Hand-over after my visit to the regional water authority

They need a small moored buoy that measures water quality in lakes and rivers and reports by itself, because sampling by boat misses what happens overnight. They buy by open tender, 80 buoys in a one-year lot, with no promise of a second. Price decides between bids that comply, so aim for 6,000 dollars a buoy and at most 15,000 dollars of tooling.

What they told me:
- A reading every 15 minutes for a year with no visit for power, sent by mobile network or their own long-range radio, with the buoy's position.
- It carries five stock probes: pH (3/4 NPT, 151 long), oxygen (16.4 x 100), conductivity (15.4 head, 146 long), temperature (15.4 head, 6 mm sheath) and a turbidity head (30 cap, 34 long). Their plugs are 14.5 mm across.
- It carries their solar marker light: 84 across, 76 high, with an M12 socket.
- One person lifts it, so 6 kg at most. The transport crate is 450 x 450 x 850 mm inside.
- It is lowered on three ropes. Every rope point takes a straight pull of 500 N. It moors in a current of 1.5 m/s with 0.3 m/s of waves on top.
- Chop rolls it 15 degrees. The sealed housing's opening stays above water even then. A holed float must not sink it.
- IP67, -10 to 50 °C, sun and frost.
- Drifting sticks 20 mm thick must not reach the probes from the side.
- Crews change probes without opening the sealed housing, and switch the buoy on from outside. The fasteners that close the housing must not be able to fall overboard. It stands by itself on a deck sloping 10 degrees.

We are a small instrument workshop with two fitters. Our filament printers build no higher than 220 mm.

---

**What the water asks**

Three things load this buoy: its ropes, the current and a dunking. Below the water line it shows about 0.064 m² to the stream. At 1.8 m/s, current plus waves, the pressure is ½ × 1000 × 1.8² = 1,620 Pa. With a drag coefficient of 0.9 that makes about 94 N, which one mooring point may have to take sideways. The straight pull of 500 N is given. IP67 means 1 m of water, or 10 kPa on every seal.

A slim spar is the first layout I consider. A tube 150 across that displaces 5 litres has a metacentric radius of only π × 0.075⁴ / 4 / 0.005 = 5 mm, so it would stand by ballast alone, and 6 kg leaves little for that. A ring float 400 across gives about 0.24 m. I choose the ring, with a sealed housing through its middle and the probes below. Moulding float and housing as one body would save a joint, but then a holed float scraps the housing with it.

The float is 58 thick and displaces about 4.2 litres. The tub adds π × 0.99² × 1.14 = 3.5 litres below the float's top. That is 7.7 litres against a mass of about 5.5 kg, and the water stands near the float's middle plane. All heights below count from there.

**Paying for tools once, for 80 buoys**

Hull and cover could be injection moulded. I estimate 85,000 dollars for those tools, or 1,060 a buoy over one lot, and the tooling limit rules it out anyway. Sintered from PA12 powder, the pair costs an estimated 930 a buoy with no tool, and side pockets, hollow columns and undercuts come free. The powder leaves pores, so both pieces get two-pack paint, flatted where seals lie.

The float is too large and simple for that. It is rotation moulded in polyethylene with a 4 mm wall, in a two-part mould that opens at the middle plane. That is the one large tool I allow. Closed-cell polyurethane foam fills it, so a hole lets in little water.

**Holding a float that shrinks**

Polyethylene changes size with moulding and cold, so I don't screw the hull to it. The hull's band rests on the float. Twelve columns of 13.5 stand in flutes 16 wide, and the flutes' sides centre the float within 1.25 mm whatever its shrinkage. Behind each column 2.75 mm stays free, and a float 1 percent small takes 1.2 of it. A stainless ring on six M5 bolts presses from below through a foam pad, squeezed from 6 to 4 mm, which takes up changes in thickness. The bolts shut the lower ends of their six columns, so each of those six has a 4 mm drain across it and frost finds no trapped water.

**Rope points**

Four M6 eye bolts stand in pockets on a radius of 190, two up and two down. One rope goes to a snap hook through an upper eye, one is tied to the other upper eye, the third ties to one lower eye, and the other lower eye takes the anchor line. Closed round the shank below its eye, the hook might slip off over the eye and drop the buoy, so its 5 mm wire runs through the eye's own opening of 16.7. The eye's middle is 57.5 above the ledge, so a bare 6 mm shank would see 94 × 57.5 / 21.2 = 255 MPa and lean on soft plastic. I put a stainless sleeve round it, 9 across with a 6.2 bore and a flange 2 thick on the ledge. Its section modulus is 55.5 mm³ and the lever to the flange's top 55.5, which gives 94 MPa of bending. The nut's 2.5 kN adds 75 MPa, and 316 bears at least 220.

Under 500 N the 18 mm washer presses the ledge with 2.6 MPa. Taken as a tongue 60 wide and 23 long with two 4 mm skins, the ledge bends at 500 × 23 / 1,590 = 7 MPa, and polyethylene yields near 22.

**A lid that opens on a boat**

The joint lies 68 up. At 15 degrees of roll its lowest edge is still 68 cos 15° − 122.5 sin 15° = 34 mm above still water. An O-ring of 200 x 4 in a groove 3 deep is squeezed by 25 percent. The six M4 screws lie outside it and come from below, through hollow columns, which keeps deep screw wells out of the sloping cover. Tightened to 1.2 N m, each pulls 1.5 kN. Plastic would creep under that, so washer, steel limiter and steel insert bear on each other, and the nylon holds only the O-ring. A loosened screw drops into its limiter and hangs on a short thread there. A key that keeps turning can wind it out through that thread, so the clamp ring under the columns has key holes of only 6, which pass the 3 mm key and stop the screw's head of 7.

The opened cover hangs on a wire lanyard of 200. Its four leads are tied beside both ends of the lanyard with a loose turn between, so the wire takes the pull.

**Power and electronics**

A solar panel would need rechargeable cells, and common lithium-ion cells don't charge in frost. The mean load is about 1.7 mA at 3.3 V, or 0.7 mA from a 10.8 V pack after converter loss. A year takes 0.7 × 8,760 = 6.1 Ah, so three primary lithium D cells of 14 Ah are enough. They lie on a printed ASA bridge under an aluminium strap, above a round main board of 150 mm. A 100 g bag of silica gel stands beside them, and a membrane vent evens out pressure.

pH, oxygen and conductivity disturb one another through the water, so each gets its own isolated board. Modem and radio have a whip each. The positioning puck lies on a shelf of the cover, far enough out that the marker light doesn't hang over it. A reed switch inside the cover lets a magnet turn the buoy on. The marker light stands on a turned acetal stem, whose two flats sit in a pocket and keep it from twisting.

**Probes within reach, sticks outside**

Probes screwed straight through the hull's floor would break its seal at every change. Instead an acetal disc hangs on three pillars 68 long, and each lead plugs into a sealed socket in the floor from outside.

The guard round them would be 254 tall in one piece, and our printers stop at 220. So it is a cone of 154 and a cage of 113, printed in PETG and bonded. Triangles and diamonds print without support. The widest opening, 19 x 29, passes a round stick of 19 × 29 / 34.7 = 16 mm. A stainless ring of 0.44 kg under the cage is both ballast and foot.

**Order of work**

The float is drilled, foamed, plugged and fitted with its eyes. Inserts and limiters are melted into the hull, then sockets, boards, bridge and battery go in. The cover is fitted out, tied on and closed, and the housing is leak tested through the vent's membrane. Pillars, holder and probes follow, then the float from below with its clamp ring, then guard, light and whips. For a battery, only the cover and the strap come off. For a probe, only the guard.

**Check against the brief**

- A year with no visit for power: met by calculation, 6.1 of 14 Ah; the draw is to be measured.
- Radio links and position: provided for; range to be tested.
- Five probes and the marker light: met, each has its seat. Bores of 16, 17 and 27 take the heads of 15.4 and 16.4 and the 3/4 NPT, the shade's 30.4 takes the 30 cap, the narrowest way of 15.6 passes the 14.5 plugs, and the stem ends in M12.
- Mass: not shown yet. About 5.5 kg against 6 leaves 8 percent, an estimate until the first buoy is weighed; the pieces' weights are to be summed before release.
- Crate: met. The height is 772 and the eyes reach 407 across.
- 500 N straight pull: the stresses are low, but the ledge is to be pull tested before release, also at 50 °C, where polyethylene is much weaker, and so is the snap hook in its eye, since a hook that lets go drops the buoy.
- Mooring: the sleeve reaches 169 of 220 MPa, and waves swing that by only 26 each way; the ledge is to be tested. Heel in the current is not solved: the drag acts about 80 mm below the anchor's eye and makes 94 × 0.08 = 7.5 N m, while at 15 degrees the float rights the buoy with at most 5.5 × 9.81 × 0.24 × sin 15° = 3.4 N m. The anchor line needs a lower point, or a bridle with a leg to one, to be worked out before release. A side pull of about 145 N brings the sleeve to yield, so this buoy is not for towing or surf.
- Opening above water at 15 degrees of roll: 34 mm to spare in still water, of which chop takes a part and the current's heel may take the rest; to be tested once the anchor point is settled. The cover's screws are reached from under the float, so the buoy is lifted out before it is opened.
- Holed float: foam filled; to be tested.
- IP67, frost and heat: to be tested. Sun: paint shields the nylon, but UV-stable grades for the float, guard and stem have still to be specified.
- 20 mm sticks from the side: met, 16 mm passes. The foot stays open, 112 across, so debris can still enter from below.
- Probe change with the housing shut: met. The turbidity head is potted into its shade and is changed with it, and the guard's own four screws can be dropped.
- Switching on from outside: provided for; the magnet's reach is to be tested.
- Closing screws that can't fall overboard: met. A loosened screw hangs in its limiter, and one that is wound out through the thread stays in its column, since its head of 7 can't pass the clamp ring's hole of 6. The price is a key that is harder to aim.
- Standing on a 10 degree deck: with the centre of mass an estimated 290 above a foot of radius 73, it tips at 14 degrees; to be tested.
- Price and tooling: not costed as a whole against 6,000 and 15,000 dollars; the bid needs a priced parts list with hours, and a quote for the mould. Sintered housing, printed guard and a single float mould serve them.

The whips' axes are only 30 mm apart, so a switch on the main board parts the radio from its whip while the modem sends.

design.py (build123d, millimetres) builds the pieces and their assembly, and ends with product, the parts list, where each made piece names the folder of its shop programs. Its other words: bodies: what moves as one, the first standing still; joins: how the copies of a body hold; joints: a tree, each at 0 in the pose drawn; after: joints that move first; holds_by: the pair that keeps a setting, or hand, or load; rocks: how it rocks; cables: drawn only; order: each copy with the way it comes from, and how far; show: about six seconds of the product at work; stands: false if it is held, hung or bolted down; slack: loose by nature, but captive; spins: how it spins; in_place: wound, tied or threaded where it sits; yearly: how many are made in a year; spec: the ratings, loads, sizes and flows of such a product; aside: pushed off its place meanwhile. Part 1 of 3:

FILE: design.py
"""Autonomous water monitoring buoy: a ring float round a sealed housing, with five probes in a guard below it."""

import functools
import math

from build123d import *


# Heights count from the float's middle plane, angles from +x.
BASE = (Align.CENTER, Align.CENTER, Align.MIN)
HANG = (Align.CENTER, Align.CENTER, Align.MAX)
CUT = Mode.SUBTRACT

# Ring float
FLOAT_R = 200
FLOAT_HALF = 29
FLOAT_ROUND = 42  # radial depth of the rounded rim
FLOAT_BORE_R = 107
FLOAT_BORE_EDGE = 12
FLOAT_WALL = 4
FOAM_GAP = 0.5  # the foam fills the shell, whose wall varies by this much
STATIONS = (45, 135, 225, 315)
POCKET_R, POCKET_DRAFT, POCKET_FOOT, POCKET_RIM = 33, 8, 3, 4
LEDGE = 6.5  # half the ledge's thickness
FLUTES, FLUTE_AT, FLUTE_EDGE = range(0, 360, 30), 111.5, 3  # they take the columns of the hull
# A float 1% small takes 1.2 of the 2.75 behind a column, print and paint 0.3, frost 0.3. The flutes' sides, 1.25 off the columns, centre it at any shrinkage.
FLUTE_R, FLUTE_ROOT = 8, 121
EYE_PIN, EYE_HOLE = 8, 9.1  # moulded, so that a wall round the hole keeps the foam dry, and then drilled
FILL_AT, FILL_D, FILL_FLANGE_D, FILL_FLANGE, FILL_EDGE = 143, 20, 28, 2, 0.5

# Eye bolts and snap hooks
EYE_AT = 190
EYE_HEIGHT = 64
EYE_R, EYE_WIRE = 11, 5.3  # the ring, to the wire's middle
EYE_SHOULDER, EYE_COLLAR = 45.5, 2.5  # the collar under the eye, which the dome nut draws onto the sleeve
EYE_SHANK, EYE_THREAD = 60, 18  # M6 x 60
EYE_END = EYE_SHANK - EYE_SHOULDER  # the shank ends so far beyond the middle plane
EYE_TWIST = 25  # the downward eyes stand so far off radial
SLEEVE_D, SLEEVE_FLANGE_D, SLEEVE_FLANGE, SLEEVE_BLEND = 9, 16, 2, 2.5
SLEEVE_BORE, SLEEVE_EDGE = 6.2, 0.3
WASHER_M4, WASHER_M5, WASHER_M6 = 0.8, 1, 1.6
HOOK_L, HOOK_WIRE, HOOK_WIDE, HOOK_EYE, HOOK_LOW, HOOK_TIP = 50, 5, 25, 8, 8.5, 27.5  # DIN 5299 C 50 x 5
HOOK_LIFT = 52
HOOK_HANG = 12
ROPE_D = 3.5
ROPE_ENDS = {"front": (-102, -134, 470), "back": (-180, 146, 470), "hook": (51, 150, 470)}

# Heat-set inserts, as (hole, length)
INSERTS = {3: (4, 6), 4: (5.6, 8.1), 5: (6.4, 9.5)}
INSERT_ROOM = 1.5  # a blind hole is so much deeper, for the melt
INSERT_HEAD_D, INSERT_HEAD = 7.9, 0.9  # the cover's six have a head
CLEAR_M4, CLEAR_M5 = 4.8, 5.8  # coarse clearance holes, for screws in plastic pieces

# Hull
BAND_R = 122.5
JOINT = 68  # the face between hull and cover
WALL = 3
MOUTH_R, FLANGE_T, LEAD_IN = 96, 4, 0.8
HULL_BOTTOM, FLOOR_T, FLOOR_RIB = -85, 3.5, 8
FLOOR = HULL_BOTTOM + FLOOR_T
SEAL_BORE_R, SEAL_CORD, GROOVE_W, GROOVE_DEPTH = 100, 4, 5.3, 3  # O-ring 200 x 4, squeezed by a quarter
SEAL_R = SEAL_BORE_R + SEAL_CORD / 2
GROOVE_FLOOR = JOINT - GROOVE_DEPTH
COVER_SCREWS, CLAMP_BOLTS = FLUTES[::2], FLUTES[1::2]  # each in a column of its own
COLUMN_D, COLUMN_WEB, KEY_WAY = 13.5, 2.5, 9.6  # the columns centre the float, and lead the key to the cover screws
LIMITER_D, LIMITER_L, LIMITER_TIGHT, LIMITER_EDGE = 7, 12, 0.06, 0.3  # set flush with the joint, where it bears on the head of the cover's insert
LIMITER_BORE, LIMITER_WELL = 4.8, 8  # a loosened cover screw drops into this well, clear of the cover, and hangs on the thread below it
LIMITER_PROUD = 0.3  # its lower end stands out by more than the print strays, so that the washer meets steel first
SCREW_SEAT = JOINT - LIMITER_L
CAPTIVE_L, CAPTIVE_THREAD, CAPTIVE_WAIST = 20, 6.5, 2.8  # captive screw M4
PEG_ANGLE, PEG_D = 105, 4  # clocks the cover
STEP, STEP_R = -72, 94  # the spigot that takes the guard
LUGS, LUG_R, LUG_T, LUG_W, GUARD_SCREW_Z = (0, 90, 180, 270), 93.3, 9, 14, -91
BOSS_D, BOSS_H = 9, 11  # bosses on the floor
BOSS_TOP = FLOOR + BOSS_H
BRACKETS, BRACKET_AT, BRACKET_W, BRACKET_H = (71, 109, 240, 300), 86, 12, 24  # unevenly spaced, so that the carrier fits one way
PAD_T, PAD_SET = 6, 4  # closed-cell foam under the float and over the battery: free and squeezed
COLUMN_FOOT = -FLOAT_HALF - PAD_SET
DRAIN_D = 4  # across each column that a clamp bolt shuts, just above the bolt, so that frost finds no water shut in
DRAIN_Z = COLUMN_FOOT + INSERTS[5][1] + INSERT_ROOM + DRAIN_D / 2
CLAMP_R, CLAMP_BORE_R, CLAMP_T, FLOAT_PAD_BORE_R = 131, 104, 2, 121
KEY_HOLE = 6  # in the clamp ring: it passes the 3 mm key, but stops a cover screw's head of 7

# Cover
TOP = 146
TOP_R, SHOULDER_R, SHOULDER = 76, 82, 141
TOP_T = 3.5
BRACES, BRACE_T, HUB_R, HUB_T = range(57, 360, 60), 2.5, 19, 12  # under the top, for a knock on the beacon
LAND_R, LAND_T, LIP, LIP_PLAY = 107.5, 3, 4, 0.5  # the land presses the O-ring, and its lip centres the cover in the hull
SCREW_BOSS_D, SCREW_BOSS = 11, 25
RIBS, RIB_W, RIB_CHAMFER = (150, 270), 34, 5
RIB_FOOT_R, RIB_KNEE_R, RIB_KNEE, RIB_TOP_R = 146, 110, 136, 95
PADS, PAD_ARC, PAD_PROUD, PAD_TOP = (90, 210, 330), 18, 1.5, 122  # for labels
SHELF_ANGLE, SHELF_W, SHELF_R, SHELF_FOOT, SHELF_SUNK, SHELF_SWEEP = 32, 38, 115, 106, 2.5, 50
WHIP_AT, WHIP_ANGLES = 55, (191, 223)
WHIP_BOSS_D, WHIP_BOSS = 22, 3
WHIP_SUNK, WELL_D = 11, 13.4  # a whip's foot stands in a well, whose wall takes its side load
WHIP_RING_BORE, WHIP_CORD, WHIP_GROOVE_D, WHIP_GROOVE_W, WHIP_GROOVE_LIP = 12, 2.5, 17, 3.1, 2.2  # O-ring 12 x 2.5 round the foot
WELL_FLOOR = TOP + WHIP_BOSS - WHIP_SUNK - WASHER_M6
SOCKET_WALL, INNER_BOSS_D, POCKET_PLAY = 4, 20, 0.3  # hexagonal pockets keep sockets and nuts from turning
SMA_D, SMA_PITCH, SMA_HOLE, SMA_MOUTH_D, SMA_MOUTH = 6.35, 0.706, 6.6, 4.6, 2  # 1/4-36 UNS
SMA_AF, SMA_FLANGE, SMA_THREAD, SMA_TAIL = 11, 2.5, 13.6, 12
SMA_Z = WELL_FLOOR - SOCKET_WALL
VENT_AT, VENT_ANGLE = 52, 85
VENT_D, VENT_HOLE, VENT_NUT_AF, VENT_NUT = 12, 12.4, 18, 5  # M12 x 1.5
HOOD_AT, HOOD_R, HOOD_H, HOOD_TIP_R, HOOD_WALL = 57, 12.5, 20, 3, 2.5
HOOD_PILOT, HOOD_PLAY, COAX_D = 1.5, 0.2, 1.8  # the puck's lead goes in under the hood
GLAND_D, GLAND_HOLE, GLAND_THREAD, GLAND_RING, GLAND_AF, GLAND_H, GLAND_BORE, GLAND_NUT = 8, 8.4, 8, 1, 11, 16, 4.4, 4  # M8 x 1.25
GLAND_Z = TOP + GLAND_RING - GLAND_THREAD  # it hangs inside, and its thread ends flush with the top
PUCK_L, PUCK_W, PUCK_H, PUCK_AT = 44, 36, 15, 92
PUCK_CORNER, PUCK_CROWN_R, PUCK_BEVEL = 5, 65, 3.5
REED_Z, REED_T, REED_W, REED_L = 78, 6, 12, 23  # behind the rear rib, where a 20 x 10 magnet works it from outside

# The opened cover hangs over the float's rim on a lanyard. Its four leads are tied beside both ends of it, with 40 or more to spare
LANYARD_ANGLE, TIE_ANGLE = ANCHORS = (180, 190)  # on the whips' side, so that their tips stay off the bench
HULL_ANCHOR, COVER_ANCHOR, ANCHOR_ROOM = JOINT - 10, JOINT + 16, 4
LANYARD_L, LANYARD_D, LANYARD_TURN = 200, 2, 123  # from screw to screw; stainless wire rope of 1.5 in a nylon jacket, which breaks at 1.2 kN
TAB_D, TAB_HOLE, TAB_T, TAB_REACH, BARREL_D, BARREL_L = 9, 4.3, 1.2, 16, 4, 9  # its swaged eyes
TIE_BUNDLE, BUNDLE_PITCH, SLACK_R = 4.8, 2, 44  # between the ties the leads make one loose turn, 277 long
BUNDLE = {"modem": (-1, 1), "radio": (1, 1), "puck": (-1, -1), "reed": (1, -1)}  # where each lies in it
TIE_W, TIE_T, TIE_HEAD_L, TIE_HEAD_W, TIE_HEAD_H, TIE_HOLE, TIE_EYE_T = 3.6, 1.2, 6.4, 8.8, 4.6, 4.4, 1.8  # cable tie with a screw eye
TIE_REACH, TIE_AXIS = TIE_BUNDLE / 2 + TIE_HEAD_H + TIE_HOLE, (TIE_BUNDLE + TIE_T + TIE_HEAD_L) / 2

# Beacon and whips
GASKET_D, GASKET_BORE, GASKET_T = 42, 34, 2  # narrow, so that a nylon nut can squeeze it
STOP_D, GASKET_SET = 33, 1.6  # a step under the stem's foot sets the squeeze
STEM_FOOT_D, STEM_FOOT, STEM_D, STEM_BLEND = 44, 2, 28, 7
STEM_THREAD_D, STEM_THREAD_PITCH, STEM_THREAD, STEM_HOLE = 20, 1.5, 22, 20.5  # M20 x 1.5
KEY_D, KEY_AF, KEY_H, KEY_PLAY = 30, 24, 4, 0.4  # two flats in a pocket of the cover take the torque on the beacon
STEM_STUD_D, STEM_STUD_PITCH, STEM_STUD, STEM_LEAD = 12, 1.75, 28, 1.2  # M12
RUN_OUT = 3  # the stem's threads end so far from their shoulders
STEM_Z = TOP + GASKET_SET
BEACON_Z = 187
STEM_H = BEACON_Z - STEM_Z
BEACON_LIP_R, BEACON_LIP, BEACON_R, BEACON_BAND, BEACON_H, CELL_R = 42, 5, 40.5, 33, 76, 31
LENS_SCREWS, LENS_SCREW_AT, LENS_SCREW_D = (30, 150, 270), 34.5, 3.5
WHIP_D, WHIP_L, WHIP_RINGS = 13, 289, (58, 148)

# Guard
CONE_FOOT, CONE_ANGLE, LATTICE_R, GUARD_R = -226, 17, 73, 102
CONE_TOP = CONE_FOOT + (GUARD_R - LATTICE_R) / math.tan(math.radians(CONE_ANGLE))
COLUMNS, COLUMN_ANGLE = 15, 266
NOTCH_W, NOTCH_H, NOTCH_TOPS = 15, 16, (-183, -158, -133, -108)
DIAMOND_W, DIAMOND_H, DIAMOND_PITCH, DIAMOND_ROWS = 19, 29, 24, 4
LATTICE_WALL = 3.6
OPENING_TIP = 0.8
LAP, SPIGOT, LAP_PLAY = 12, 13, 0.25  # cone and cage are bonded, since the printer is too low for both in one
COLLAR_R, COLLAR_FOOT, COLLAR_PLAY = 98, -100, 0.4
SEAT_R, SEAT_W = LUG_R + 0.2, 12  # in the collar, where its screws draw it to the lugs
GUARD_BOTTOM, FOOT_T, FOOT_BORE_R = -326, 8, 58
BALLAST_T, BALLAST_BORE_R, BALLAST_SCREW_AT, BALLAST_HOLE, BALLAST_SINK = 8, 56, 65, 4.5, 9.2
MIDDLE = BALLAST_T - GUARD_BOTTOM  # height of the float's middle over the floor

# Probes and their holder
PROBE_ANGLES = {"pH": 270, "oxygen": 198, "conductivity": 342, "temperature": 126, "turbidity": 54}
PROBE_AT = 38
PORTS, PORT_AT = {"pH": 290, "oxygen": 178, "conductivity": 2, "temperature": 106, "turbidity": 74}, 68  # the probes' sockets in the hull's floor
ELECTRODES, SENSORS = ("oxygen", "pH"), ("conductivity", "temperature", "turbidity")  # the electrodes' lines are coaxial all the way to their boards
PROBE_HEADS = {"oxygen": 16.4, "conductivity": 15.4, "temperature": 15.4, "turbidity": 20.4}  # diameters where they are clamped
PROBE_BORES = {"oxygen": 17, "conductivity": 16, "temperature": 16, "turbidity": 21}  # each passes its probe's plug
PROBE_PROUD, RELIEF_L, LEAD_D = 6, 24, 3.5
NPT_D, NPT_PITCH, NPT_HOLE, NPT_NUT_AF, NPT_NUT = 26.67, 1.814, 27, 32, 6  # 3/4 NPT, without its taper
HOLDER_R, HOLDER_T, HOLDER_TOP, HOLDER_BORE, HOLDER_EDGE = 58, 12, -165, 25, 1
PILLARS, PILLAR_AT, PILLAR_AF, PILLAR_BOSS_D, PILLAR_BOSS, PILLAR_STUD, PILLAR_THREAD = (90, 234, 306), 47, 10, 13, 12, 9, 12
RELIEF_D, RELIEF_W = 3.9, 2  # behind the pillar's M5 stud
PILLAR_DRILLED = PILLAR_THREAD + 3
PILLAR_L = HULL_BOTTOM - PILLAR_BOSS - HOLDER_TOP
SET_SCREW_L = 12
SHADE_D, SHADE_L, SHADE_SEAT, TURBIDITY_CAP_D = 35, 70, 18, 30
SHADE_BORE = 15.6  # the neck passes the probe's plug, and is then potted
PORT_D, PORT_HOLE, PORT_THREAD, PORT_TAIL, PORT_AF, PORT_FLANGE, PORT_NUT = 16, 16.4, 12, 17, 19, 4, 3  # M16 x 1.5
PORT_COLLAR_D, PORT_COLLAR = 27, 2.5
COUPLING_D, COUPLING, PROBE_PLUG_D, PROBE_PLUG_L = 12, 8, 14.5, 36  # M12 x 1

# Battery and its carrier, above the boards
CARRIER_Z, CARRIER_T, LEG_W, LEG_T = 12, 3, 13, 7
DECK = CARRIER_Z + CARRIER_T
PACK_L, PACK_W, PACK_H, PACK_EDGE = 102, 66, 35, 12  # three D cells side by side, between end caps
CRADLE_H, CRADLE_WALL, CRADLE_PLAY = 14, 2.4, 0.6
PAD_L, PAD_CORNER = 60, 2
STRAP_T, STRAP_W, STRAP_BEND, STRAP_INSIDE, STRAP_END, STRAP_SCREW_AT, STRAP_FOOT = 2, 18, 2, 37.5, 56.5, 49.5, CARRIER_Z + 12
STRAP_CORNER = 3
STRAP_TOP = DECK + PACK_H + PAD_SET  # its underside
BAG_L, BAG_T, BAG_H, BAG_POCKET, BAG_SQUEEZE = 62, 28, 80, 40, 1  # 100 g of silica gel takes up 25 g; vent and walls pass about 16 g a year
BAG_Y = -(PACK_L / 2 + CRADLE_PLAY + CRADLE_WALL + (BAG_T - BAG_SQUEEZE) / 2)

# Boards
LEAD_WAYS, LEAD_WAY_AT = {"conductivity": 334, "temperature": 100, "turbidity": 80}, 84  # the leads rise in the open gap round the main board
STANDOFF_AT, STANDOFFS, STANDOFF_L = 67, (50, 135, 225, 315), 30  # one is offset, so that the board fits one way
BOARD_R, BOARD_T, BOARD_HOLE = 75, 1.6, 3.2
BOARD_Z = BOSS_TOP + STANDOFF_L
BOARD_TOP = BOARD_Z + BOARD_T
CARD_W, CARD_L, CARD_LIFT = 26, 58, 12  # the probe boards
CARD_Z = BOARD_TOP + CARD_LIFT
CARDS = {"oxygen": (-28, -33), "pH": (0, -33), "conductivity": (28, -33)}
CARD_HEADER, CARD_SCREW, CARD_SOCKET = (0, 25.5), (-7, -23.5), (5.5, -23)
CARD_TOP = CARD_Z + BOARD_T
SOCKETS = {"battery": (-8, 66, 2), "temperature": (-27, 61, 3), "turbidity": (27, 61, 3), "reed": (62, -17, 2)}  # x, y, poles
COAX = {"modem": (-64, -16), "radio": (-55, 32), "puck": (62, 24)}
CLIPS = {"modem": (-65, -1), "radio": (-63, 21), "puck": (62, 9)}  # they lead the coaxial leads flat into their plugs
CLIP_W, CLIP_BASE, CLIP_AXIS = 10, 1.2, 2.4
PIN_PITCH, XH_PITCH, XH_H, PLUG_H = 2.54, 2.5, 7, 10
JACK_BASE, JACK_H, JACK_PIN_HOLE, JACK_LEG_HOLE = 2, 9.5, 1.5, 1.7  # SMA socket for boards
ELBOW_NUT, ELBOW_AF, ELBOW_AXIS, ELBOW_ARM = 5, 7.9, 16, 11  # its angled plug


def polar(r, angle, z=0.0):
    return (r * math.cos(math.radians(angle)), r * math.sin(math.radians(angle)), z)


def around(r, angles, z=0.0):
    """Places on a circle, each with its x axis pointing outward."""
    return [Location(polar(r, a, z), (0, 0, a)) for a in angles]


def radial(r, angles, z):
    """Places on a circle, each with its z axis pointing outward."""
    return [place * Rot(0, 90, 0) for place in around(r, angles, z)]


def turned(*points):
    """A body of revolution about z, from its (radius, height) outline."""
    with BuildPart() as body:
        with BuildSketch(Plane.XZ):
            Polygon(*points, align=None)
        revolve(axis=Axis.Z)
    return body.part


def hexagon(across, low, high):
    """A hexagon with its corners chamfered at both ends."""
    flat, corner, edge = across / 2 - 0.05, 0.58 * across, 0.05 * across
    with BuildPart() as body:
        with BuildSketch(Plane.XY.offset(low)):
            RegularPolygon(across / 2, 6, major_radius=False)
        extrude(amount=high - low)
        add(turned((0, low), (flat, low), (corner, low + edge), (corner, high - edge), (flat, high), (0, high)), mode=Mode.INTERSECT)
    return body.part


def tube(d, bore, length):
    with BuildPart() as body:
        with BuildSketch():
            Circle(d / 2)
            Circle(bore / 2, mode=CUT)
        extrude(amount=length)
    return body.part


def cone_r(z):
    """The cover's outside radius at a height."""
    return BAND_R + (SHOULDER_R - BAND_R) * (z - JOINT) / (SHOULDER - JOINT)


# Float


def pocket(inset):
    """The room of one upper pocket, about its own axis."""
    slope, high = math.tan(math.radians(POCKET_DRAFT)), FLOAT_HALF + 5
    with BuildPart() as room:
        with BuildSketch(Plane.XZ) as section:
            Polygon((0, LEDGE - inset), (POCKET_R + inset - inset * slope, LEDGE - inset), (POCKET_R + inset + (high - LEDGE) * slope, high), (0, high), align=None)
            fillet(section.vertices().group_by(Axis.Y)[0].sort_by(Axis.X)[-1], POCKET_FOOT + inset)
        revolve(axis=Axis.Z)
    return room.part


def on_flute_rim(spot):
    """For the flute on +x; the seams between its round and its flat sides are no rim."""
    beyond = spot.X - (FLUTE_ROOT - FLUTE_R)
    return spot.X > 0 and abs(beyond) > 0.01 and math.isclose(math.hypot(max(beyond, 0), spot.Y), FLUTE_R, abs_tol=0.01)


@functools.cache
def ring_body(inset):
    """The float's outside, or with an inset the room in it."""
    half, crown, bore, edge = FLOAT_HALF - inset, FLOAT_R - FLOAT_ROUND, FLOAT_BORE_R + inset, FLOAT_BORE_EDGE - inset
    with BuildPart() as ring:
        with BuildSketch(Plane.XZ) as section:
            with Locations((crown, 0)):
                Ellipse(FLOAT_ROUND - inset, half, rotation=180)
            with Locations((bore, 0)):
                Rectangle(crown - bore, 2 * half, align=(Align.MIN, Align.CENTER))
            fillet(section.vertices().group_by(Axis.X)[0], edge)
        revolve(axis=Axis.Z)
        with Locations(*around(FLOAT_R, STATIONS)):
            add(pocket(inset), mode=CUT)
            add(pocket(inset), rotation=(180, 0, 0), mode=CUT)
        if not inset:
            rims = [e for e in ring.edges().filter_by(GeomType.BSPLINE) if abs((e @ 0.5).Z) > LEDGE + POCKET_FOOT]
            fillet(rims, POCKET_RIM)
        with Locations(*around(FLUTE_ROOT - FLUTE_R, FLUTES)):
            Cylinder(FLUTE_R + inset, 4 * FLOAT_HALF, mode=CUT)
            Box(2 * FLUTE_R, 2 * (FLUTE_R + inset), 4 * FLOAT_HALF, align=(Align.MAX, Align.CENTER, Align.CENTER), mode=CUT)
        if not inset:
            fillet([e for e in ring.edges() if any(on_flute_rim((e @ 0.5).rotate(Axis.Z, -a)) for a in FLUTES)], FLUTE_EDGE)
        with Locations(*around(EYE_AT, STATIONS)):
            Cylinder(EYE_PIN / 2 + inset, 4 * LEDGE, mode=CUT)
    return ring.part


def make_float():
    with BuildPart() as shell:
        add(ring_body(0))
        add(ring_body(FLOAT_WALL), mode=CUT)
        with Locations(*around(EYE_AT, STATIONS)):
            Cylinder(EYE_HOLE / 2, 4 * LEDGE, mode=CUT)
        with Locations((FILL_AT, 0, -FLOAT_HALF)):
            Cylinder(FILL_D / 2, 4 * FLOAT_WALL, mode=CUT)
    return shell.part


def make_foam_core():
    return ring_body(FLOAT_WALL + FOAM_GAP)


def make_fill_plug():
    r, flange, edge = FILL_D / 2, FILL_FLANGE_D / 2, FILL_EDGE
    return turned((0, -FILL_FLANGE), (flange - edge, -FILL_FLANGE), (flange, edge - FILL_FLANGE), (flange, 0), (r, 0), (r, FLOAT_WALL - edge), (r - edge, FLOAT_WALL), (0, FLOAT_WALL))


def make_eye_sleeve():
    """It runs in one piece through the ledge and up to the eye, so that a mooring line bends no thread."""
    r, bore, flange, top, edge = SLEEVE_D / 2, SLEEVE_BORE / 2, SLEEVE_FLANGE_D / 2, LEDGE + SLEEVE_FLANGE, SLEEVE_EDGE
    with BuildPart() as sleeve:
        with BuildSketch(Plane.XZ) as section:
            Polygon((bore, -LEDGE), (r - edge, -LEDGE), (r, edge - LEDGE), (r, LEDGE), (flange, LEDGE), (flange, top - edge), (flange - edge, top), (r, top),
                    (r, EYE_SHOULDER - edge), (r - edge, EYE_SHOULDER), (bore, EYE_SHOULDER), align=None)
            fillet(section.vertices().sort_by_distance((r, top, 0))[0], SLEEVE_BLEND)
        revolve(axis=Axis.Z)
    return sleeve.part


def make_clamp_ring():
    with BuildPart() as ring:
        with BuildSketch():
            Circle(CLAMP_R)
            Circle(CLAMP_BORE_R, mode=CUT)
            with Locations(*around(FLUTE_AT, CLAMP_BOLTS)):
                Circle(CLEAR_M5 / 2, mode=CUT)
            with Locations(*around(FLUTE_AT, COVER_SCREWS)):
                Circle(KEY_HOLE / 2, mode=CUT)
        extrude(amount=CLAMP_T)
    return ring.part


def make_float_pad():
    """It keeps the float pressed against the band, though the float's thickness strays by 0.9 with moulding and cold."""
    return tube(2 * CLAMP_R, 2 * FLOAT_PAD_BORE_R, PAD_T)


def make_eye_bolt():
    collar, neck, ring = SLEEVE_D / 2, EYE_WIRE / 2 - 0.1, EYE_HEIGHT - EYE_R
    with BuildPart() as bolt:
        with Locations(Location((0, 0, EYE_HEIGHT), (90, 0, 0))):
            Torus(EYE_R, EYE_WIRE / 2)
        add(turned((0, -EYE_END), (2.4, -EYE_END), (3, 0.6 - EYE_END), (3, EYE_SHOULDER), (collar, EYE_SHOULDER), (collar, EYE_SHOULDER + EYE_COLLAR), (neck, ring), (0, ring)))
    return bolt.part


def make_snap_hook():
    small, big = (HOOK_EYE + HOOK_WIRE) / 2, (HOOK_WIDE - HOOK_WIRE) / 2  # radii of the two ends, to the wire's middle
    high = HOOK_L - 1.5 * HOOK_WIRE - big
    turn = 180 + 2 * math.degrees(math.atan2(big - small, high - HOOK_EYE / 2))
    with BuildPart() as hook:
        with BuildLine(Plane.XZ):  # from the gate's tip over the wide end, down the back and round to the rivet
            Line((small, HOOK_TIP), (small, high))
            top = CenterArc((small - big, high), big, 0, turn)
            end = CenterArc((0, HOOK_EYE / 2), small, turn, 360 - turn)
            Line(top @ 1, end @ 0)
            Line(end @ 1, (small, HOOK_LOW + HOOK_WIRE / 2))
        with BuildSketch(Plane((small, 0, HOOK_LOW + HOOK_WIRE / 2))):
            Circle(HOOK_WIRE / 2)
        sweep()
        with Locations(*[(small, s * HOOK_WIRE * 0.68, z) for s in (-1, 1) for z in (HOOK_LOW + HOOK_WIRE * 0.25, HOOK_TIP - HOOK_WIRE * 0.1)]):
            Box(2 * HOOK_WIRE, HOOK_WIRE, 2 * HOOK_WIRE, mode=CUT)  # both ends are flattened, to go into the gate's forks
        with Locations((small - 0.83 * HOOK_WIRE, 0, HOOK_TIP + 0.45 * HOOK_WIRE)):
            Box(2 * HOOK_WIRE, HOOK_WIRE, 0.44 * HOOK_WIRE, mode=CUT)  # the notch that holds the gate's pin under load
        with Locations(Location((small, 0, HOOK_LOW), (90, 0, 0))):
            Cylinder(0.175 * HOOK_WIRE + 0.05, HOOK_WIRE, mode=CUT)
    return hook.part


def make_hook_gate():
    with BuildPart() as gate:
        with Locations(((HOOK_EYE + HOOK_WIRE) / 2, 0, HOOK_LOW)):
            with Locations((0, 0, -HOOK_WIRE / 2)):
                Cylinder(HOOK_WIRE / 2, HOOK_TIP - HOOK_LOW + 1.34 * HOOK_WIRE, align=BASE)
            Box(2 * HOOK_WIRE, 0.4 * HOOK_WIRE, 1.56 * HOOK_WIRE, mode=CUT)  # fork round the rivet
            with Locations((0, 0, HOOK_TIP - HOOK_LOW - 0.15 * HOOK_WIRE)):
                Box(2 * HOOK_WIRE, 0.4 * HOOK_WIRE, 2 * HOOK_WIRE, align=BASE, mode=CUT)  # fork round the hook's end
            with Locations(Location((0, 0, 0), (90, 0, 0))):
                Cylinder(0.175 * HOOK_WIRE, HOOK_WIRE)  # rivet
            with Locations(Location((0, 0, HOOK_TIP - HOOK_LOW + 0.45 * HOOK_WIRE), (90, 0, 0))):
                Cylinder(0.15 * HOOK_WIRE, HOOK_WIRE * 0.95)  # pin that hooks into the notch
    return gate.part


# Housing


def insert_hole(d, align=BASE, room=INSERT_ROOM):
    """The blind hole of an insert, whose mouth is down on BASE and up on HANG."""
    hole, length = INSERTS[d]
    Cylinder(hole / 2, length + room, align=align, mode=CUT)


def hex_pocket(across, depth):
    """The room for a hexagon, from z = 0 up."""
    with BuildPart() as room:
        with BuildSketch():
            RegularPolygon((across + POCKET_PLAY) / 2, 6, major_radius=False)
        extrude(amount=depth)
    return room.part


def column():
    """One of the hull's columns, on +x, with its web to the tub."""
    r, top = COLUMN_D / 2, (JOINT - FLANGE_T + GROOVE_FLOOR) / 2  # it ends in the flange, below the seal groove
    with BuildPart() as body:
        with Locations((FLUTE_AT, 0, 0)):
            add(turned((0, COLUMN_FOOT), (r - LEAD_IN / 2, COLUMN_FOOT), (r, COLUMN_FOOT + 2 * LEAD_IN), (r, top), (0, top)))
        with Locations((MOUTH_R + WALL / 2, 0, COLUMN_FOOT + 2 * LEAD_IN)):
            Box(FLUTE_AT - MOUTH_R - WALL, COLUMN_WEB, top - COLUMN_FOOT - 2 * LEAD_IN, align=(Align.MIN, Align.CENTER, Align.MIN))
    return body.part


def bracket(root=MOUTH_R + WALL / 2):
    """A seat for a screw on the wall at that radius, on +x; z = 0 is its face."""
    nose = BRACKET_AT - BRACKET_W / 2
    with BuildPart() as body:
        with BuildSketch(Plane.XZ):
            Polygon((nose, 0), (nose, -BRACKET_H / 2), (root, -BRACKET_H), (root, 0), align=None)
        extrude(amount=BRACKET_W / 2, both=True)
    return body.part


def make_hull():
    under, channel, outer = JOINT - FLANGE_T, GROOVE_FLOOR - WALL, MOUTH_R + WALL
    low, high = SEAL_BORE_R, SEAL_BORE_R + GROOVE_W
    with BuildPart() as hull:
        # tub, seal groove, flange and the band that stands on the float
        add(turned((0, HULL_BOTTOM), (STEP_R - 1, HULL_BOTTOM), (STEP_R, HULL_BOTTOM + 1), (STEP_R, STEP), (outer, STEP), (outer, channel - WALL), (outer + WALL, channel),
                   (high + 1, channel), (high + WALL, under), (BAND_R - WALL, under), (BAND_R - WALL, FLOAT_HALF), (BAND_R, FLOAT_HALF), (BAND_R, JOINT),
                   (high, JOINT), (high, GROOVE_FLOOR), (low, GROOVE_FLOOR), (low, JOINT), (MOUTH_R + LEAD_IN, JOINT), (MOUTH_R, JOINT - LEAD_IN), (MOUTH_R, STEP + 5),
                   (STEP_R - WALL, STEP + 1), (STEP_R - WALL, FLOOR + 1.5), (STEP_R - WALL - 1.5, FLOOR), (0, FLOOR)))
        with Locations(*around(0, FLUTES)):
            add(column())
        # inside: brackets for carrier, lanyard and tie, and ribs across the floor with the bosses for the main board
        with Locations(*around(0, BRACKETS, CARRIER_Z), *around(0, ANCHORS, HULL_ANCHOR)):
            add(bracket())
        with Locations(*around(0, STANDOFFS, FLOOR)):
            Box(STEP_R - WALL / 2, WALL, FLOOR_RIB, align=(Align.MIN, Align.CENTER, Align.MIN))
        with Locations((0, 0, FLOOR)):
            Cylinder(BOSS_D / 2, FLOOR_RIB, align=BASE)
        with Locations(*around(STANDOFF_AT, STANDOFFS, FLOOR)):
            Cylinder(BOSS_D / 2, BOSS_H, align=BASE)
        # under the floor: bosses for the pillars, lugs for the guard's screws, and collars that key the probes' sockets
        with Locations(*around(PILLAR_AT, PILLARS, HULL_BOTTOM)):
            Cylinder(PILLAR_BOSS_D / 2, PILLAR_BOSS, align=HANG)
        with Locations(*around(LUG_R - LUG_T / 2, LUGS, HULL_BOTTOM + 1.5)):
            Box(LUG_T, LUG_W, PILLAR_BOSS + 1.5, align=HANG)
        with Locations(*around(PORT_AT, PORTS.values(), HULL_BOTTOM - PORT_COLLAR)):
            Cylinder(PORT_COLLAR_D / 2, PORT_COLLAR, align=BASE)
            add(hex_pocket(PORT_AF, PORT_COLLAR), mode=CUT)
            Cylinder(PORT_HOLE / 2, PORT_COLLAR + FLOOR_T, align=BASE, mode=CUT)
        # holes for the cover's screws, their limiters and the peg; all lie outside the seal
        with Locations(*around(FLUTE_AT, COVER_SCREWS, COLUMN_FOOT)):
            Cylinder(KEY_WAY / 2, SCREW_SEAT + LIMITER_PROUD - COLUMN_FOOT, align=BASE, mode=CUT)
        with Locations(*around(FLUTE_AT, COVER_SCREWS, JOINT)):
            Cylinder((LIMITER_D - LIMITER_TIGHT) / 2, LIMITER_L, align=HANG, mode=CUT)
        with Locations(*around(FLUTE_AT, [PEG_ANGLE], JOINT)):
            Cylinder(CLEAR_M4 / 2, JOINT - SCREW_SEAT, align=HANG, mode=CUT)
        # holes for the inserts; those in the columns run through, so that powder gets out, and have a drain for water
        with Locations(*around(FLUTE_AT, CLAMP_BOLTS, COLUMN_FOOT)):
            Cylinder(INSERTS[5][0] / 2, JOINT - COLUMN_FOOT, align=BASE, mode=CUT)
        with Locations(*around(FLUTE_AT, CLAMP_BOLTS, DRAIN_Z)):
            Cylinder(DRAIN_D / 2, 2 * FLUTE_R, rotation=(90, 0, 0), mode=CUT)
        with Locations(*radial(LUG_R, LUGS, GUARD_SCREW_Z)):
            insert_hole(4, HANG)
        with Locations(*around(PILLAR_AT, PILLARS, HULL_BOTTOM - PILLAR_BOSS)):
            insert_hole(5)
        with Locations(*around(BRACKET_AT, BRACKETS, CARRIER_Z)):
            insert_hole(4, HANG)
        with Locations(*around(BRACKET_AT, ANCHORS, HULL_ANCHOR)):
            insert_hole(4, HANG, ANCHOR_ROOM)
        with Locations(*around(STANDOFF_AT, STANDOFFS, BOSS_TOP)):
            insert_hole(3, HANG)
    return hull.part


def make_compression_limiter():
    """Knurled, and melted into the hull. A cover screw clamps washer, limiter and insert, so that the plastic holds only the O-ring's push."""
    r, well, edge = LIMITER_D / 2, LIMITER_BORE / 2, LIMITER_EDGE
    return turned((well, 0), (r, 0), (r, edge - LIMITER_L), (r - edge, -LIMITER_L), (2, -LIMITER_L), (2, -LIMITER_WELL), (well, -LIMITER_WELL))


def rib(inset):
    """A rib along +x, or with an inset the room in it."""
    slope, top = (RIB_FOOT_R - RIB_KNEE_R) / (RIB_KNEE - JOINT), TOP - inset * TOP_T / WALL
    with BuildPart() as body:
        with BuildSketch(Plane.XZ):
            Polygon((TOP_R - 10, JOINT), (RIB_FOOT_R - inset * math.hypot(1, slope), JOINT), (RIB_KNEE_R - 0.7 * inset, RIB_KNEE - 0.8 * inset),
                    (RIB_TOP_R - 0.6 * inset, top), (TOP_R - 10, top), align=None)
        extrude(amount=RIB_W / 2 - inset, both=True)
        sides = [e for e in body.edges() if abs((e @ 0.5).Y) > 1 and (e @ 0.5).Z > JOINT + 1 and (e @ 0.5).X > TOP_R - 9]
        chamfer(sides, RIB_CHAMFER - 0.6 * inset)
    return body.part


def shelf():
    """The puck's seat, along +x, which flows out of the cone."""
    with BuildPart() as body:
        with BuildSketch(Plane.XZ):
            with BuildLine():
                foot = (cone_r(SHELF_FOOT) - SHELF_SUNK, SHELF_FOOT)
                Polyline(foot, (TOP_R - 10, SHELF_FOOT), (TOP_R - 10, TOP), (SHELF_R, TOP), (SHELF_R, TOP - 2))
                RadiusArc((SHELF_R, TOP - 2), foot, -SHELF_SWEEP)
            make_face()
        extrude(amount=SHELF_W / 2, both=True)
    return body.part


def cover_skin():
    """The cover's outside as one solid."""
    with BuildPart() as pad:
        with BuildSketch(Plane.XZ):
            Polygon((BAND_R - 2, JOINT), (BAND_R + PAD_PROUD, JOINT), (cone_r(PAD_TOP) + PAD_PROUD, PAD_TOP), (cone_r(PAD_TOP) - 2, PAD_TOP), align=None)
        revolve(axis=Axis.Z, revolution_arc=PAD_ARC)
    with BuildPart() as skin:
        add(turned((0, JOINT), (BAND_R, JOINT), (SHOULDER_R, SHOULDER), (TOP_R, TOP), (0, TOP)))
        with Locations(*around(0, [a - PAD_ARC / 2 for a in PADS])):
            add(pad.part)
        with Locations(*around(0, RIBS)):
            add(rib(0))
        with Locations(*around(0, [SHELF_ANGLE])):
            add(shelf())
        with Locations(*around(WHIP_AT, WHIP_ANGLES, TOP)):
            Cone(WHIP_BOSS_D / 2 + 2, WHIP_BOSS_D / 2 - 1, WHIP_BOSS, align=BASE)
    return skin.part


def cover_room():
    """The hollow of the cover, round its seal wall, bosses, brackets and braces."""
    skin, ceiling = WALL * math.hypot(1, (BAND_R - SHOULDER_R) / (SHOULDER - JOINT)), TOP - TOP_T
    inner, outer, lip, land = SEAL_R - WALL / 2, SEAL_R + WALL / 2, MOUTH_R - LIP_PLAY - WALL, JOINT + LAND_T
    with BuildPart() as room:
        add(turned((0, JOINT), (BAND_R - skin, JOINT), (cone_r(ceiling - 3) - skin, ceiling - 3), (TOP_R - 0.5, ceiling), (0, ceiling)))
        with Locations(*around(0, RIBS)):
            add(rib(WALL))
        add(turned((lip, JOINT), (LAND_R, JOINT), (LAND_R, land), (outer, land + 4), (outer, TOP), (inner, TOP), (inner, land + 4), (lip, land)), mode=CUT)
        with Locations(*around(FLUTE_AT, [*COVER_SCREWS, PEG_ANGLE], JOINT)):
            Cylinder(SCREW_BOSS_D / 2, SCREW_BOSS, align=BASE, mode=CUT)
        with Locations(*around(0, ANCHORS, COVER_ANCHOR)):
            add(bracket(SEAL_R), rotation=(180, 0, 0), mode=CUT)
        with Locations((0, 0, TOP)):
            Cylinder(HUB_R, HUB_T, align=HANG, mode=CUT)
        with Locations(*around(0, BRACES, TOP)):
            Box(MOUTH_R, BRACE_T, HUB_T, align=(Align.MIN, Align.CENTER, Align.MAX), mode=CUT)
        with Locations(*around(WHIP_AT, WHIP_ANGLES, SMA_Z - SMA_FLANGE), *around(HOOD_AT, [SHELF_ANGLE], GLAND_Z)):
            Cylinder(INNER_BOSS_D / 2, 2 * HUB_T, align=BASE, mode=CUT)
    return room.part


def stem_key(play, height):
    """The round with two flats that keeps the stem from turning, from z = 0 down."""
    with BuildPart() as key:
        with BuildSketch():
            Circle((KEY_D + play) / 2)
            Rectangle(KEY_AF + play, 2 * KEY_D, mode=Mode.INTERSECT)
        extrude(amount=-height)
    return key.part


def make_cover():
    lip, pilot, mouth = MOUTH_R - LIP_PLAY, 2 * (HOOD_R - HOOD_WALL - HOOD_PLAY), TOP + WHIP_BOSS
    with BuildPart() as cover:
        add(cover_skin())
        add(cover_room(), mode=CUT)
        # below the joint: lip and peg
        add(turned((lip - WALL, JOINT), (lip, JOINT), (lip, JOINT - LIP + 1), (lip - 1, JOINT - LIP), (lip - WALL, JOINT - LIP)))
        with Locations(*around(FLUTE_AT, [PEG_ANGLE], JOINT)):
            Cone(PEG_D / 2 - 0.4, PEG_D / 2, LIP, align=HANG)
        with Locations(*around(FLUTE_AT, COVER_SCREWS, JOINT)):
            insert_hole(4)
            Cylinder(INSERT_HEAD_D / 2, INSERT_HEAD, align=BASE, mode=CUT)
        with Locations(*around(BRACKET_AT, ANCHORS, COVER_ANCHOR)):
            insert_hole(4, room=ANCHOR_ROOM)
        # seat of the beacon's stem
        with Locations((0, 0, TOP)):
            add(stem_key(KEY_PLAY, KEY_H + KEY_PLAY), mode=CUT)
            Hole(STEM_HOLE / 2, depth=HUB_T)
        # wells of the whips, each with a groove for its O-ring and a pocket for its socket
        with Locations(*around(WHIP_AT, WHIP_ANGLES, mouth)):
            CounterBoreHole(SMA_HOLE / 2, WELL_D / 2, mouth - WELL_FLOOR, depth=mouth - SMA_Z)
            Cone(WELL_D / 2, WELL_D / 2 + LEAD_IN / 2, LEAD_IN, align=HANG, mode=CUT)
        with Locations(*around(WHIP_AT, WHIP_ANGLES, mouth - WHIP_GROOVE_LIP)):
            Cylinder(WHIP_GROOVE_D / 2, WHIP_GROOVE_W, align=HANG, mode=CUT)
        with Locations(*around(WHIP_AT, WHIP_ANGLES, SMA_Z - SMA_FLANGE)):
            add(hex_pocket(SMA_AF, SMA_FLANGE), mode=CUT)
        # the puck's lead: a pilot for the hood, and in it the pocket for the gland's nut
        with Locations(*around(HOOD_AT, [SHELF_ANGLE], TOP)):
            add(tube(pilot, pilot - WALL, HOOD_PILOT))
            Hole(GLAND_HOLE / 2, depth=TOP - GLAND_Z)
        with Locations(*around(HOOD_AT, [SHELF_ANGLE], TOP - GLAND_NUT)):
            add(hex_pocket(GLAND_AF, GLAND_NUT), mode=CUT)
        with Locations(polar(VENT_AT, VENT_ANGLE, TOP)):
            Hole(VENT_HOLE / 2, depth=TOP_T)
    return cover.part


def columns(shift=0):
    return around(0, [COLUMN_ANGLE + (k + shift) * 360 / COLUMNS for k in range(COLUMNS)])


def make_guard_cone():
    inner, socket, lap = LATTICE_R - LATTICE_WALL, STEP_R + COLLAR_PLAY, LATTICE_R - LATTICE_WALL / 2 + LAP_PLAY
    flare = math.tan(math.radians(CONE_ANGLE))
    with BuildPart() as notches:  # one column of triangles
        with BuildSketch(Plane.YZ.offset(inner - 5)) as openings:
            with Locations(*[(0, top) for top in NOTCH_TOPS]):
                Polygon((-NOTCH_W / 2, 0), (0, -NOTCH_H), (NOTCH_W / 2, 0), align=None)
            fillet(openings.vertices().group_by(Axis.X)[1], OPENING_TIP)
        extrude(amount=GUARD_R - inner + 10)
    with BuildPart() as seat:
        with BuildSketch(Plane.XZ):
            Polygon((socket + 1, HULL_BOTTOM + 0.5), (SEAT_R, HULL_BOTTOM - 2), (SEAT_R, COLLAR_FOOT + 4), (socket + 1, COLLAR_FOOT + 4), align=None)
        extrude(amount=SEAT_W / 2, both=True)
    with BuildPart() as cone:
        add(turned((lap, CONE_FOOT), (LATTICE_R, CONE_FOOT), (GUARD_R, CONE_TOP), (COLLAR_R, COLLAR_FOOT), (COLLAR_R, STEP),
                   (socket + 0.6, STEP), (socket, STEP - 0.6), (socket, COLLAR_FOOT), (GUARD_R - WALL, CONE_TOP), (LATTICE_R - WALL + (LAP + 5) * flare, CONE_FOOT + LAP + 5), (lap, CONE_FOOT + LAP)))
        with Locations(*around(0, LUGS)):
            add(seat.part)
        with Locations(*columns()):
            add(notches.part, mode=CUT)
        with Locations(*radial(COLLAR_R, LUGS, GUARD_SCREW_Z), *radial(COLLAR_R, STATIONS, HULL_BOTTOM - 2)):  # for the screws, and to let the air out
            Cylinder(CLEAR_M4 / 2, 4 * WALL, mode=CUT)
    return cone.part


def make_guard_cage():
    inner, lap = LATTICE_R - LATTICE_WALL, LATTICE_R - LATTICE_WALL / 2
    diamonds = []
    for odd in (0, 1):
        with BuildPart() as column:
            with BuildSketch(Plane.YZ.offset(inner - 3)) as openings:
                for row in range(odd, DIAMOND_ROWS, 2):
                    gable = (DIAMOND_H if row else DIAMOND_W) / 2  # the cone hides the upper half of the first row
                    with Locations((0, CONE_FOOT - row * DIAMOND_PITCH)):
                        Polygon((-DIAMOND_W / 2, 0), (0, -DIAMOND_H / 2), (DIAMOND_W / 2, 0), (0, gable), align=None)
                fillet(openings.vertices().group_by(Axis.X)[1], OPENING_TIP)
            extrude(amount=15)
        diamonds.append(column.part)
    with BuildPart() as cage:
        add(turned((FOOT_BORE_R, GUARD_BOTTOM), (LATTICE_R, GUARD_BOTTOM), (LATTICE_R, CONE_FOOT), (lap, CONE_FOOT), (lap, CONE_FOOT + SPIGOT - 0.6), (lap - 0.6, CONE_FOOT + SPIGOT),
                   (inner, CONE_FOOT + SPIGOT), (inner, GUARD_BOTTOM + FOOT_T + inner - FOOT_BORE_R), (FOOT_BORE_R, GUARD_BOTTOM + FOOT_T)))
        with Locations(*around(BALLAST_SCREW_AT, STATIONS, GUARD_BOTTOM)):
            insert_hole(4)
        with Locations(*columns(0.5)):
            add(diamonds[0], mode=CUT)
        with Locations(*columns()):
            add(diamonds[1], mode=CUT)
    return cage.part


def make_ballast_ring():
    with BuildPart() as ring:
        add(tube(2 * LATTICE_R, 2 * BALLAST_BORE_R, BALLAST_T))
        with Locations(*[place * Rot(180, 0, 0) for place in around(BALLAST_SCREW_AT, STATIONS)]):
            CounterSinkHole(BALLAST_HOLE / 2, BALLAST_SINK / 2, counter_sink_angle=90)
    return ring.part


# On the cover


def make_beacon_stem():
    foot, r, low, stud = STEM_FOOT_D / 2, STEM_D / 2, STEM_THREAD_D / 2, STEM_STUD_D / 2
    with BuildPart() as stem:
        with BuildSketch(Plane.XZ) as section:
            Polygon((0, -STEM_THREAD), (low - STEM_LEAD, -STEM_THREAD), (low, STEM_LEAD - STEM_THREAD), (low, -GASKET_SET), (STOP_D / 2, -GASKET_SET), (STOP_D / 2, 0),
                    (foot, 0), (foot, STEM_FOOT), (r, STEM_FOOT), (r, STEM_H), (stud, STEM_H), (stud, STEM_H + STEM_STUD - STEM_LEAD),
                    (stud - STEM_LEAD, STEM_H + STEM_STUD), (0, STEM_H + STEM_STUD), align=None)
            fillet(section.vertices().sort_by_distance((r, STEM_FOOT, 0))[0], STEM_BLEND)
        revolve(axis=Axis.Z)
        with Locations((0, 0, -GASKET_SET)):
            add(stem_key(0, KEY_H))
    return stem.part


def make_stem_gasket():
    return tube(GASKET_D, GASKET_BORE, GASKET_T)


def make_beacon_base():
    with BuildPart() as facet:  # one diamond of the knurled band
        with BuildSketch(Plane.YZ.offset(BEACON_R - 0.3)):
            RegularPolygon(3.8, 4)
        with BuildSketch(Plane.YZ.offset(BEACON_R + 0.4)):
            RegularPolygon(0.8, 4)
        loft()
    with BuildPart() as base:
        add(turned((0, 0), (BEACON_LIP_R - 4, 0), (BEACON_LIP_R - 4, BEACON_LIP), (BEACON_R, BEACON_LIP), (BEACON_R, BEACON_BAND), (0, BEACON_BAND)))
        with Locations(*[place for row in range(6) for place in around(0, range(6 * (row % 2), 360, 12), BEACON_LIP + 4 + 4 * row)]):
            add(facet.part)
        Cylinder(STEM_STUD_D / 2, STEM_STUD + 2, align=BASE, mode=CUT)
        Cylinder(STEM_STUD_D / 2 + 0.5, RUN_OUT + 0.5, align=BASE, mode=CUT)
    return base.part


def make_beacon_rim():
    with BuildPart() as rim:
        add(tube(2 * BEACON_LIP_R, 2 * BEACON_LIP_R - 8, BEACON_LIP))
        fillet(rim.edges().filter_by(GeomType.CIRCLE).group_by(SortBy.RADIUS)[-1], 1.2)
    return rim.part


def make_beacon_lens():
    with BuildPart() as lens:
        with BuildSketch(Plane.XZ) as section:
            Polygon((BEACON_R, BEACON_BAND), (BEACON_R - 0.5, BEACON_H), (CELL_R, BEACON_H), (CELL_R, BEACON_H - 2), (0, BEACON_H - 2), (0, BEACON_H - 4),
                    (BEACON_R - 3, BEACON_H - 4), (BEACON_R - 2.5, BEACON_BAND), align=None)
            fillet(section.vertices().sort_by_distance((BEACON_R, BEACON_H, 0))[0], 4)
        revolve(axis=Axis.Z)
        with Locations(*around(LENS_SCREW_AT, LENS_SCREWS, BEACON_H)):  # three sunk screw heads round the solar cell
            add(tube(LENS_SCREW_D + 1, LENS_SCREW_D, 1.2), rotation=(180, 0, 0), mode=CUT)
            Box(LENS_SCREW_D + 0.5, 0.6, 0.8, align=HANG, mode=CUT)
    return lens.part


def make_beacon_solar_cell():
    with BuildPart() as cell:
        with Locations((0, 0, BEACON_H - 2)):
            Cylinder(CELL_R, 1.8, align=BASE)
        with Locations(Location((0, 0, BEACON_H), (0, 0, -40))):
            with GridLocations(11, 0, 5, 1):
                Box(0.8, 2 * CELL_R, 1, mode=CUT)  # gaps between its strips
            Box(2 * CELL_R, 0.8, 1, mode=CUT)
    return cell.part


def make_beacon_board():
    return turned((0, BEACON_BAND), (BEACON_R - 3, BEACON_BAND), (BEACON_R - 3, BEACON_BAND + 1.6), (0, BEACON_BAND + 1.6))

def make_beacon_led():
    low, high = BEACON_BAND + 1.6, BEACON_H - 4
    return turned((0, low), (12, low), (12, low + 14), (9, low + 17), (30, high - 6), (30, high), (0, high))


def make_whip():
    """z = 0 is the mouth of its well."""
    r, foot = WHIP_D / 2, -WHIP_SUNK
    with BuildPart() as whip:
        add(turned((5, foot), (r - 0.6, foot), (r, foot + 1.5), (r, WHIP_RINGS[1]), (r + 0.4, 195), (r - 0.6, 222), (3, WHIP_L - 16), (3.3, WHIP_L - 15), (3.1, WHIP_L - 1.5), (1.8, WHIP_L),
                   (0, WHIP_L), (0, foot + 9), (SMA_D / 2, foot + 9), (SMA_D / 2, foot + 2.2), (5, foot + 2.2)))
        for z in WHIP_RINGS:
            add(turned((r - 1, z - 1.2), (r + 0.4, z - 0.8), (r + 0.4, z + 0.8), (r - 1, z + 1.2)))
        for z in (WHIP_RINGS[1] - 8, WHIP_RINGS[1] - 12, WHIP_RINGS[1] - 16):
            add(turned((r - 0.4, z), (r + 1, z - 1.4), (r + 1, z + 1.4)), mode=CUT)
    return whip.part


def make_antenna_socket():
    """SMA bulkhead; z = 0 is the face that seals on the inside of the wall."""
    with BuildPart() as socket:
        add(hexagon(SMA_AF, -SMA_FLANGE, 0))
        add(turned((0, -SMA_TAIL), (1.6, -SMA_TAIL), (1.6, -7), (2.8, -7), (2.8, -1), (SMA_D / 2, -1), (SMA_D / 2, SMA_THREAD), (SMA_MOUTH_D / 2, SMA_THREAD),
                   (SMA_MOUTH_D / 2, SMA_THREAD - SMA_MOUTH), (0, SMA_THREAD - SMA_MOUTH)))
    return socket.part


def nut(d, across, height):
    with BuildPart() as body:
        add(hexagon(across, 0, height))
        Hole(d / 2)
    return body.part


def make_puck():
    with BuildPart() as puck:
        with BuildSketch():
            RectangleRounded(PUCK_L, PUCK_W, PUCK_CORNER)
        extrude(amount=PUCK_H + 1)
        with Locations(Location((0, 0, PUCK_H - PUCK_CROWN_R), (90, 0, 0))):
            Cylinder(PUCK_CROWN_R, 2 * PUCK_W, mode=Mode.INTERSECT)
        chamfer(puck.faces().sort_by(Axis.Z)[-1].edges(), PUCK_BEVEL)
    return puck.part


def make_cable_hood():
    with BuildPart() as hood:
        with BuildSketch(Plane.XZ) as section:
            Polygon((HOOD_R, 0), (HOOD_R, 6), (HOOD_TIP_R, HOOD_H), (0, HOOD_H), (0, HOOD_H - 4), (HOOD_R - HOOD_WALL, 5), (HOOD_R - HOOD_WALL, 0), align=None)
            fillet(section.vertices().sort_by_distance((HOOD_R, 6, 0))[0], 8)
        revolve(axis=Axis.Z)
        with BuildSketch(Plane.YZ):
            Polygon((-2, 0), (2, 0), (2, 6), (0, 8), (-2, 6), align=None)  # way for the puck's lead
        extrude(amount=HOOD_R + 1, mode=CUT)
    return hood.part


def make_gland_body():
    r, end, dome = GLAND_D / 2, GLAND_RING - GLAND_THREAD, GLAND_AF / 2 - 0.3
    with BuildPart() as body:
        add(hexagon(GLAND_AF, GLAND_RING, 4))
        add(hexagon(GLAND_AF, 5, 10.5))
        add(turned((0, end), (r - 0.6, end), (r, end + 0.6), (r, 10), (dome, 10), (dome, 12), (dome - 0.6, 14.5), (3.2, GLAND_H), (0, GLAND_H)))
        Hole(GLAND_BORE / 2)
    return body.part


def make_gland_seal():
    return tube(GLAND_AF, GLAND_D + 0.2, GLAND_RING)


def make_gland_insert():
    return turned((COAX_D / 2, 5), (GLAND_BORE / 2, 5), (GLAND_BORE / 2, GLAND_H - 1), (COAX_D / 2, GLAND_H - 1))


def make_vent():
    with BuildPart() as vent:
        add(hexagon(17, 0, 3.5))
        add(turned((0, 6.5), (6.5, 6.5), (7.8, 5.5), (7.8, 3), (VENT_D / 2, 3), (VENT_D / 2, -10.3), (VENT_D / 2 - 0.7, -11), (3, -11), (3, 3), (0, 3)))
    return vent.part


# Probes; each has its origin in the top face of the holder


def make_probe_holder():
    with BuildPart() as holder:
        add(turned((0, -HOLDER_T), (HOLDER_R - HOLDER_EDGE, -HOLDER_T), (HOLDER_R, HOLDER_EDGE - HOLDER_T), (HOLDER_R, -HOLDER_EDGE), (HOLDER_R - HOLDER_EDGE, 0), (0, 0)))
        Hole(HOLDER_BORE / 2)
        with Locations(polar(PROBE_AT, PROBE_ANGLES["pH"])):
            Hole(NPT_HOLE / 2)
        for name, bore in PROBE_BORES.items():
            with Locations(polar(PROBE_AT, PROBE_ANGLES[name])):
                Hole(bore / 2)
            with Locations(*radial(PROBE_AT, [PROBE_ANGLES[name]], -HOLDER_T / 2)):
                Cylinder(5 / 2, HOLDER_R, align=BASE, mode=CUT)  # M5 for the set screw
        with Locations(*around(PILLAR_AT, PILLARS)):
            Hole(CLEAR_M5 / 2)
    return holder.part


def make_pillar():
    with BuildPart() as pillar:
        with BuildSketch():
            RegularPolygon(PILLAR_AF / 2, 6, major_radius=False)
        extrude(amount=PILLAR_L)
        neck, tip = PILLAR_L + RELIEF_W, PILLAR_L + PILLAR_STUD
        add(turned((0, PILLAR_L), (RELIEF_D / 2, PILLAR_L), (RELIEF_D / 2, neck), (2.5, neck), (2.5, tip - 0.6), (1.9, tip), (0, tip)))
        Cylinder(5 / 2, PILLAR_THREAD, align=BASE, mode=CUT)
        Cylinder(4.2 / 2, PILLAR_DRILLED, align=BASE, mode=CUT)
    return pillar.part


def probe(*steps):
    """A probe from its strain relief down, as (diameter, length) steps."""
    points, z = [(0, PROBE_PROUD + RELIEF_L), (2.4, PROBE_PROUD + RELIEF_L), (4, PROBE_PROUD)], PROBE_PROUD
    for d, length in steps:
        points += [(d / 2, z), (d / 2, z - length)]
        z -= length
    return turned(*points[:-1], (d / 2, z + 1), (d / 2 - 1, z), (0, z))


def make_ph_probe():
    with BuildPart() as body:
        add(probe((NPT_D, PROBE_PROUD + HOLDER_T), (30, 83), (NPT_D, 27), (22, 23)))
        with Locations((0, 0, -HOLDER_T - 40)):
            with GridLocations(32, 0, 2, 1):
                Box(5, 30, 30, mode=CUT)  # spanner flats
    return body.part


def make_oxygen_probe():
    return probe((PROBE_HEADS["oxygen"], 35), (13, 57), (PROBE_HEADS["oxygen"], 7.5))


def make_conductivity_probe():
    with BuildPart() as body:
        add(probe((PROBE_HEADS["conductivity"], 35.5), (12, 110)))
        with Locations((0, 0, PROBE_PROUD - 135)):
            Box(4, 14, 10, mode=CUT)  # the measuring cell
    return body.part


def make_temperature_probe():
    return probe((PROBE_HEADS["temperature"], 30), (6, 81))


def make_turbidity_shade():
    neck, r, bore, seat, end = PROBE_HEADS["turbidity"] / 2, SHADE_D / 2, TURBIDITY_CAP_D / 2 + 0.2, -HOLDER_T - SHADE_SEAT, -HOLDER_T - SHADE_L
    with BuildPart() as shade:
        add(turned((SHADE_BORE / 2, PROBE_PROUD), (neck - 0.6, PROBE_PROUD), (neck, PROBE_PROUD - 0.6), (neck, -HOLDER_T), (r - 4, -HOLDER_T), (r, -HOLDER_T - 4), (r, end),
                   (bore, end), (bore, seat - 0.2), (SHADE_BORE / 2, seat + (TURBIDITY_CAP_D - SHADE_BORE) / 2)))
        with BuildSketch(Plane.YZ):  # windows that let the water through, above the light path
            with Locations((0, seat - 18)):
                Polygon((-5, 0), (0, -5), (5, 0), (0, 6), align=None)
        extrude(amount=SHADE_D, both=True, mode=CUT)
    return shade.part


def make_turbidity_potting():
    """It fills the shade behind the head, keeps water and light out, and grips the lead."""
    lead, neck, cap, seat = LEAD_D / 2, SHADE_BORE / 2, TURBIDITY_CAP_D / 2, -HOLDER_T - SHADE_SEAT
    return turned((lead, seat), (cap, seat), (neck, seat + cap - neck), (neck, PROBE_PROUD - 1), (lead, PROBE_PROUD - 1))


def make_turbidity_head():
    with BuildPart() as head:
        add(turned((0, 0), (TURBIDITY_CAP_D / 2, 0), (TURBIDITY_CAP_D / 2, -10), (11, -10), (11, -22), (9.5, -34), (0, -34)))
        with Locations((0, 0, -23)):
            Box(30, 6, 12, align=HANG, mode=CUT)  # the light path between its prongs
    return head.part


def make_probe_socket():
    """z = 0 is the face that seals on the outside of the floor; the plug comes from +z."""
    r = PORT_D / 2
    with BuildPart() as socket:
        add(hexagon(PORT_AF, 0, PORT_FLANGE))
        add(turned((0, -PORT_TAIL), (3, -PORT_TAIL), (5, -PORT_THREAD), (r - 0.8, -PORT_THREAD), (r, 0.8 - PORT_THREAD), (r, 1), (0, 1)))
        with Locations((0, 0, PORT_FLANGE)):
            Hole(COUPLING_D / 2, depth=COUPLING + 1)
    return socket.part


def make_probe_plug():
    """Moulded onto its probe's lead; z = 0 is the face of its coupling ring."""
    r, thread_r = PROBE_PLUG_D / 2, COUPLING_D / 2
    with BuildPart() as plug:
        add(turned((0, -COUPLING), (thread_r - 0.5, -COUPLING), (thread_r, 0.5 - COUPLING), (thread_r, 0), (r, 0), (r, 9), (r - 1.5, 9), (r - 1.5, 10), (r - 0.5, 10),
                   (r - 0.5, 24), (4.5, 27), (3, PROBE_PLUG_L), (0, PROBE_PLUG_L)))
        with Locations(*around(r, range(0, 360, 30), 1)):
            Cylinder(0.6, 7, align=BASE, mode=CUT)  # the ring's grip
    return plug.part
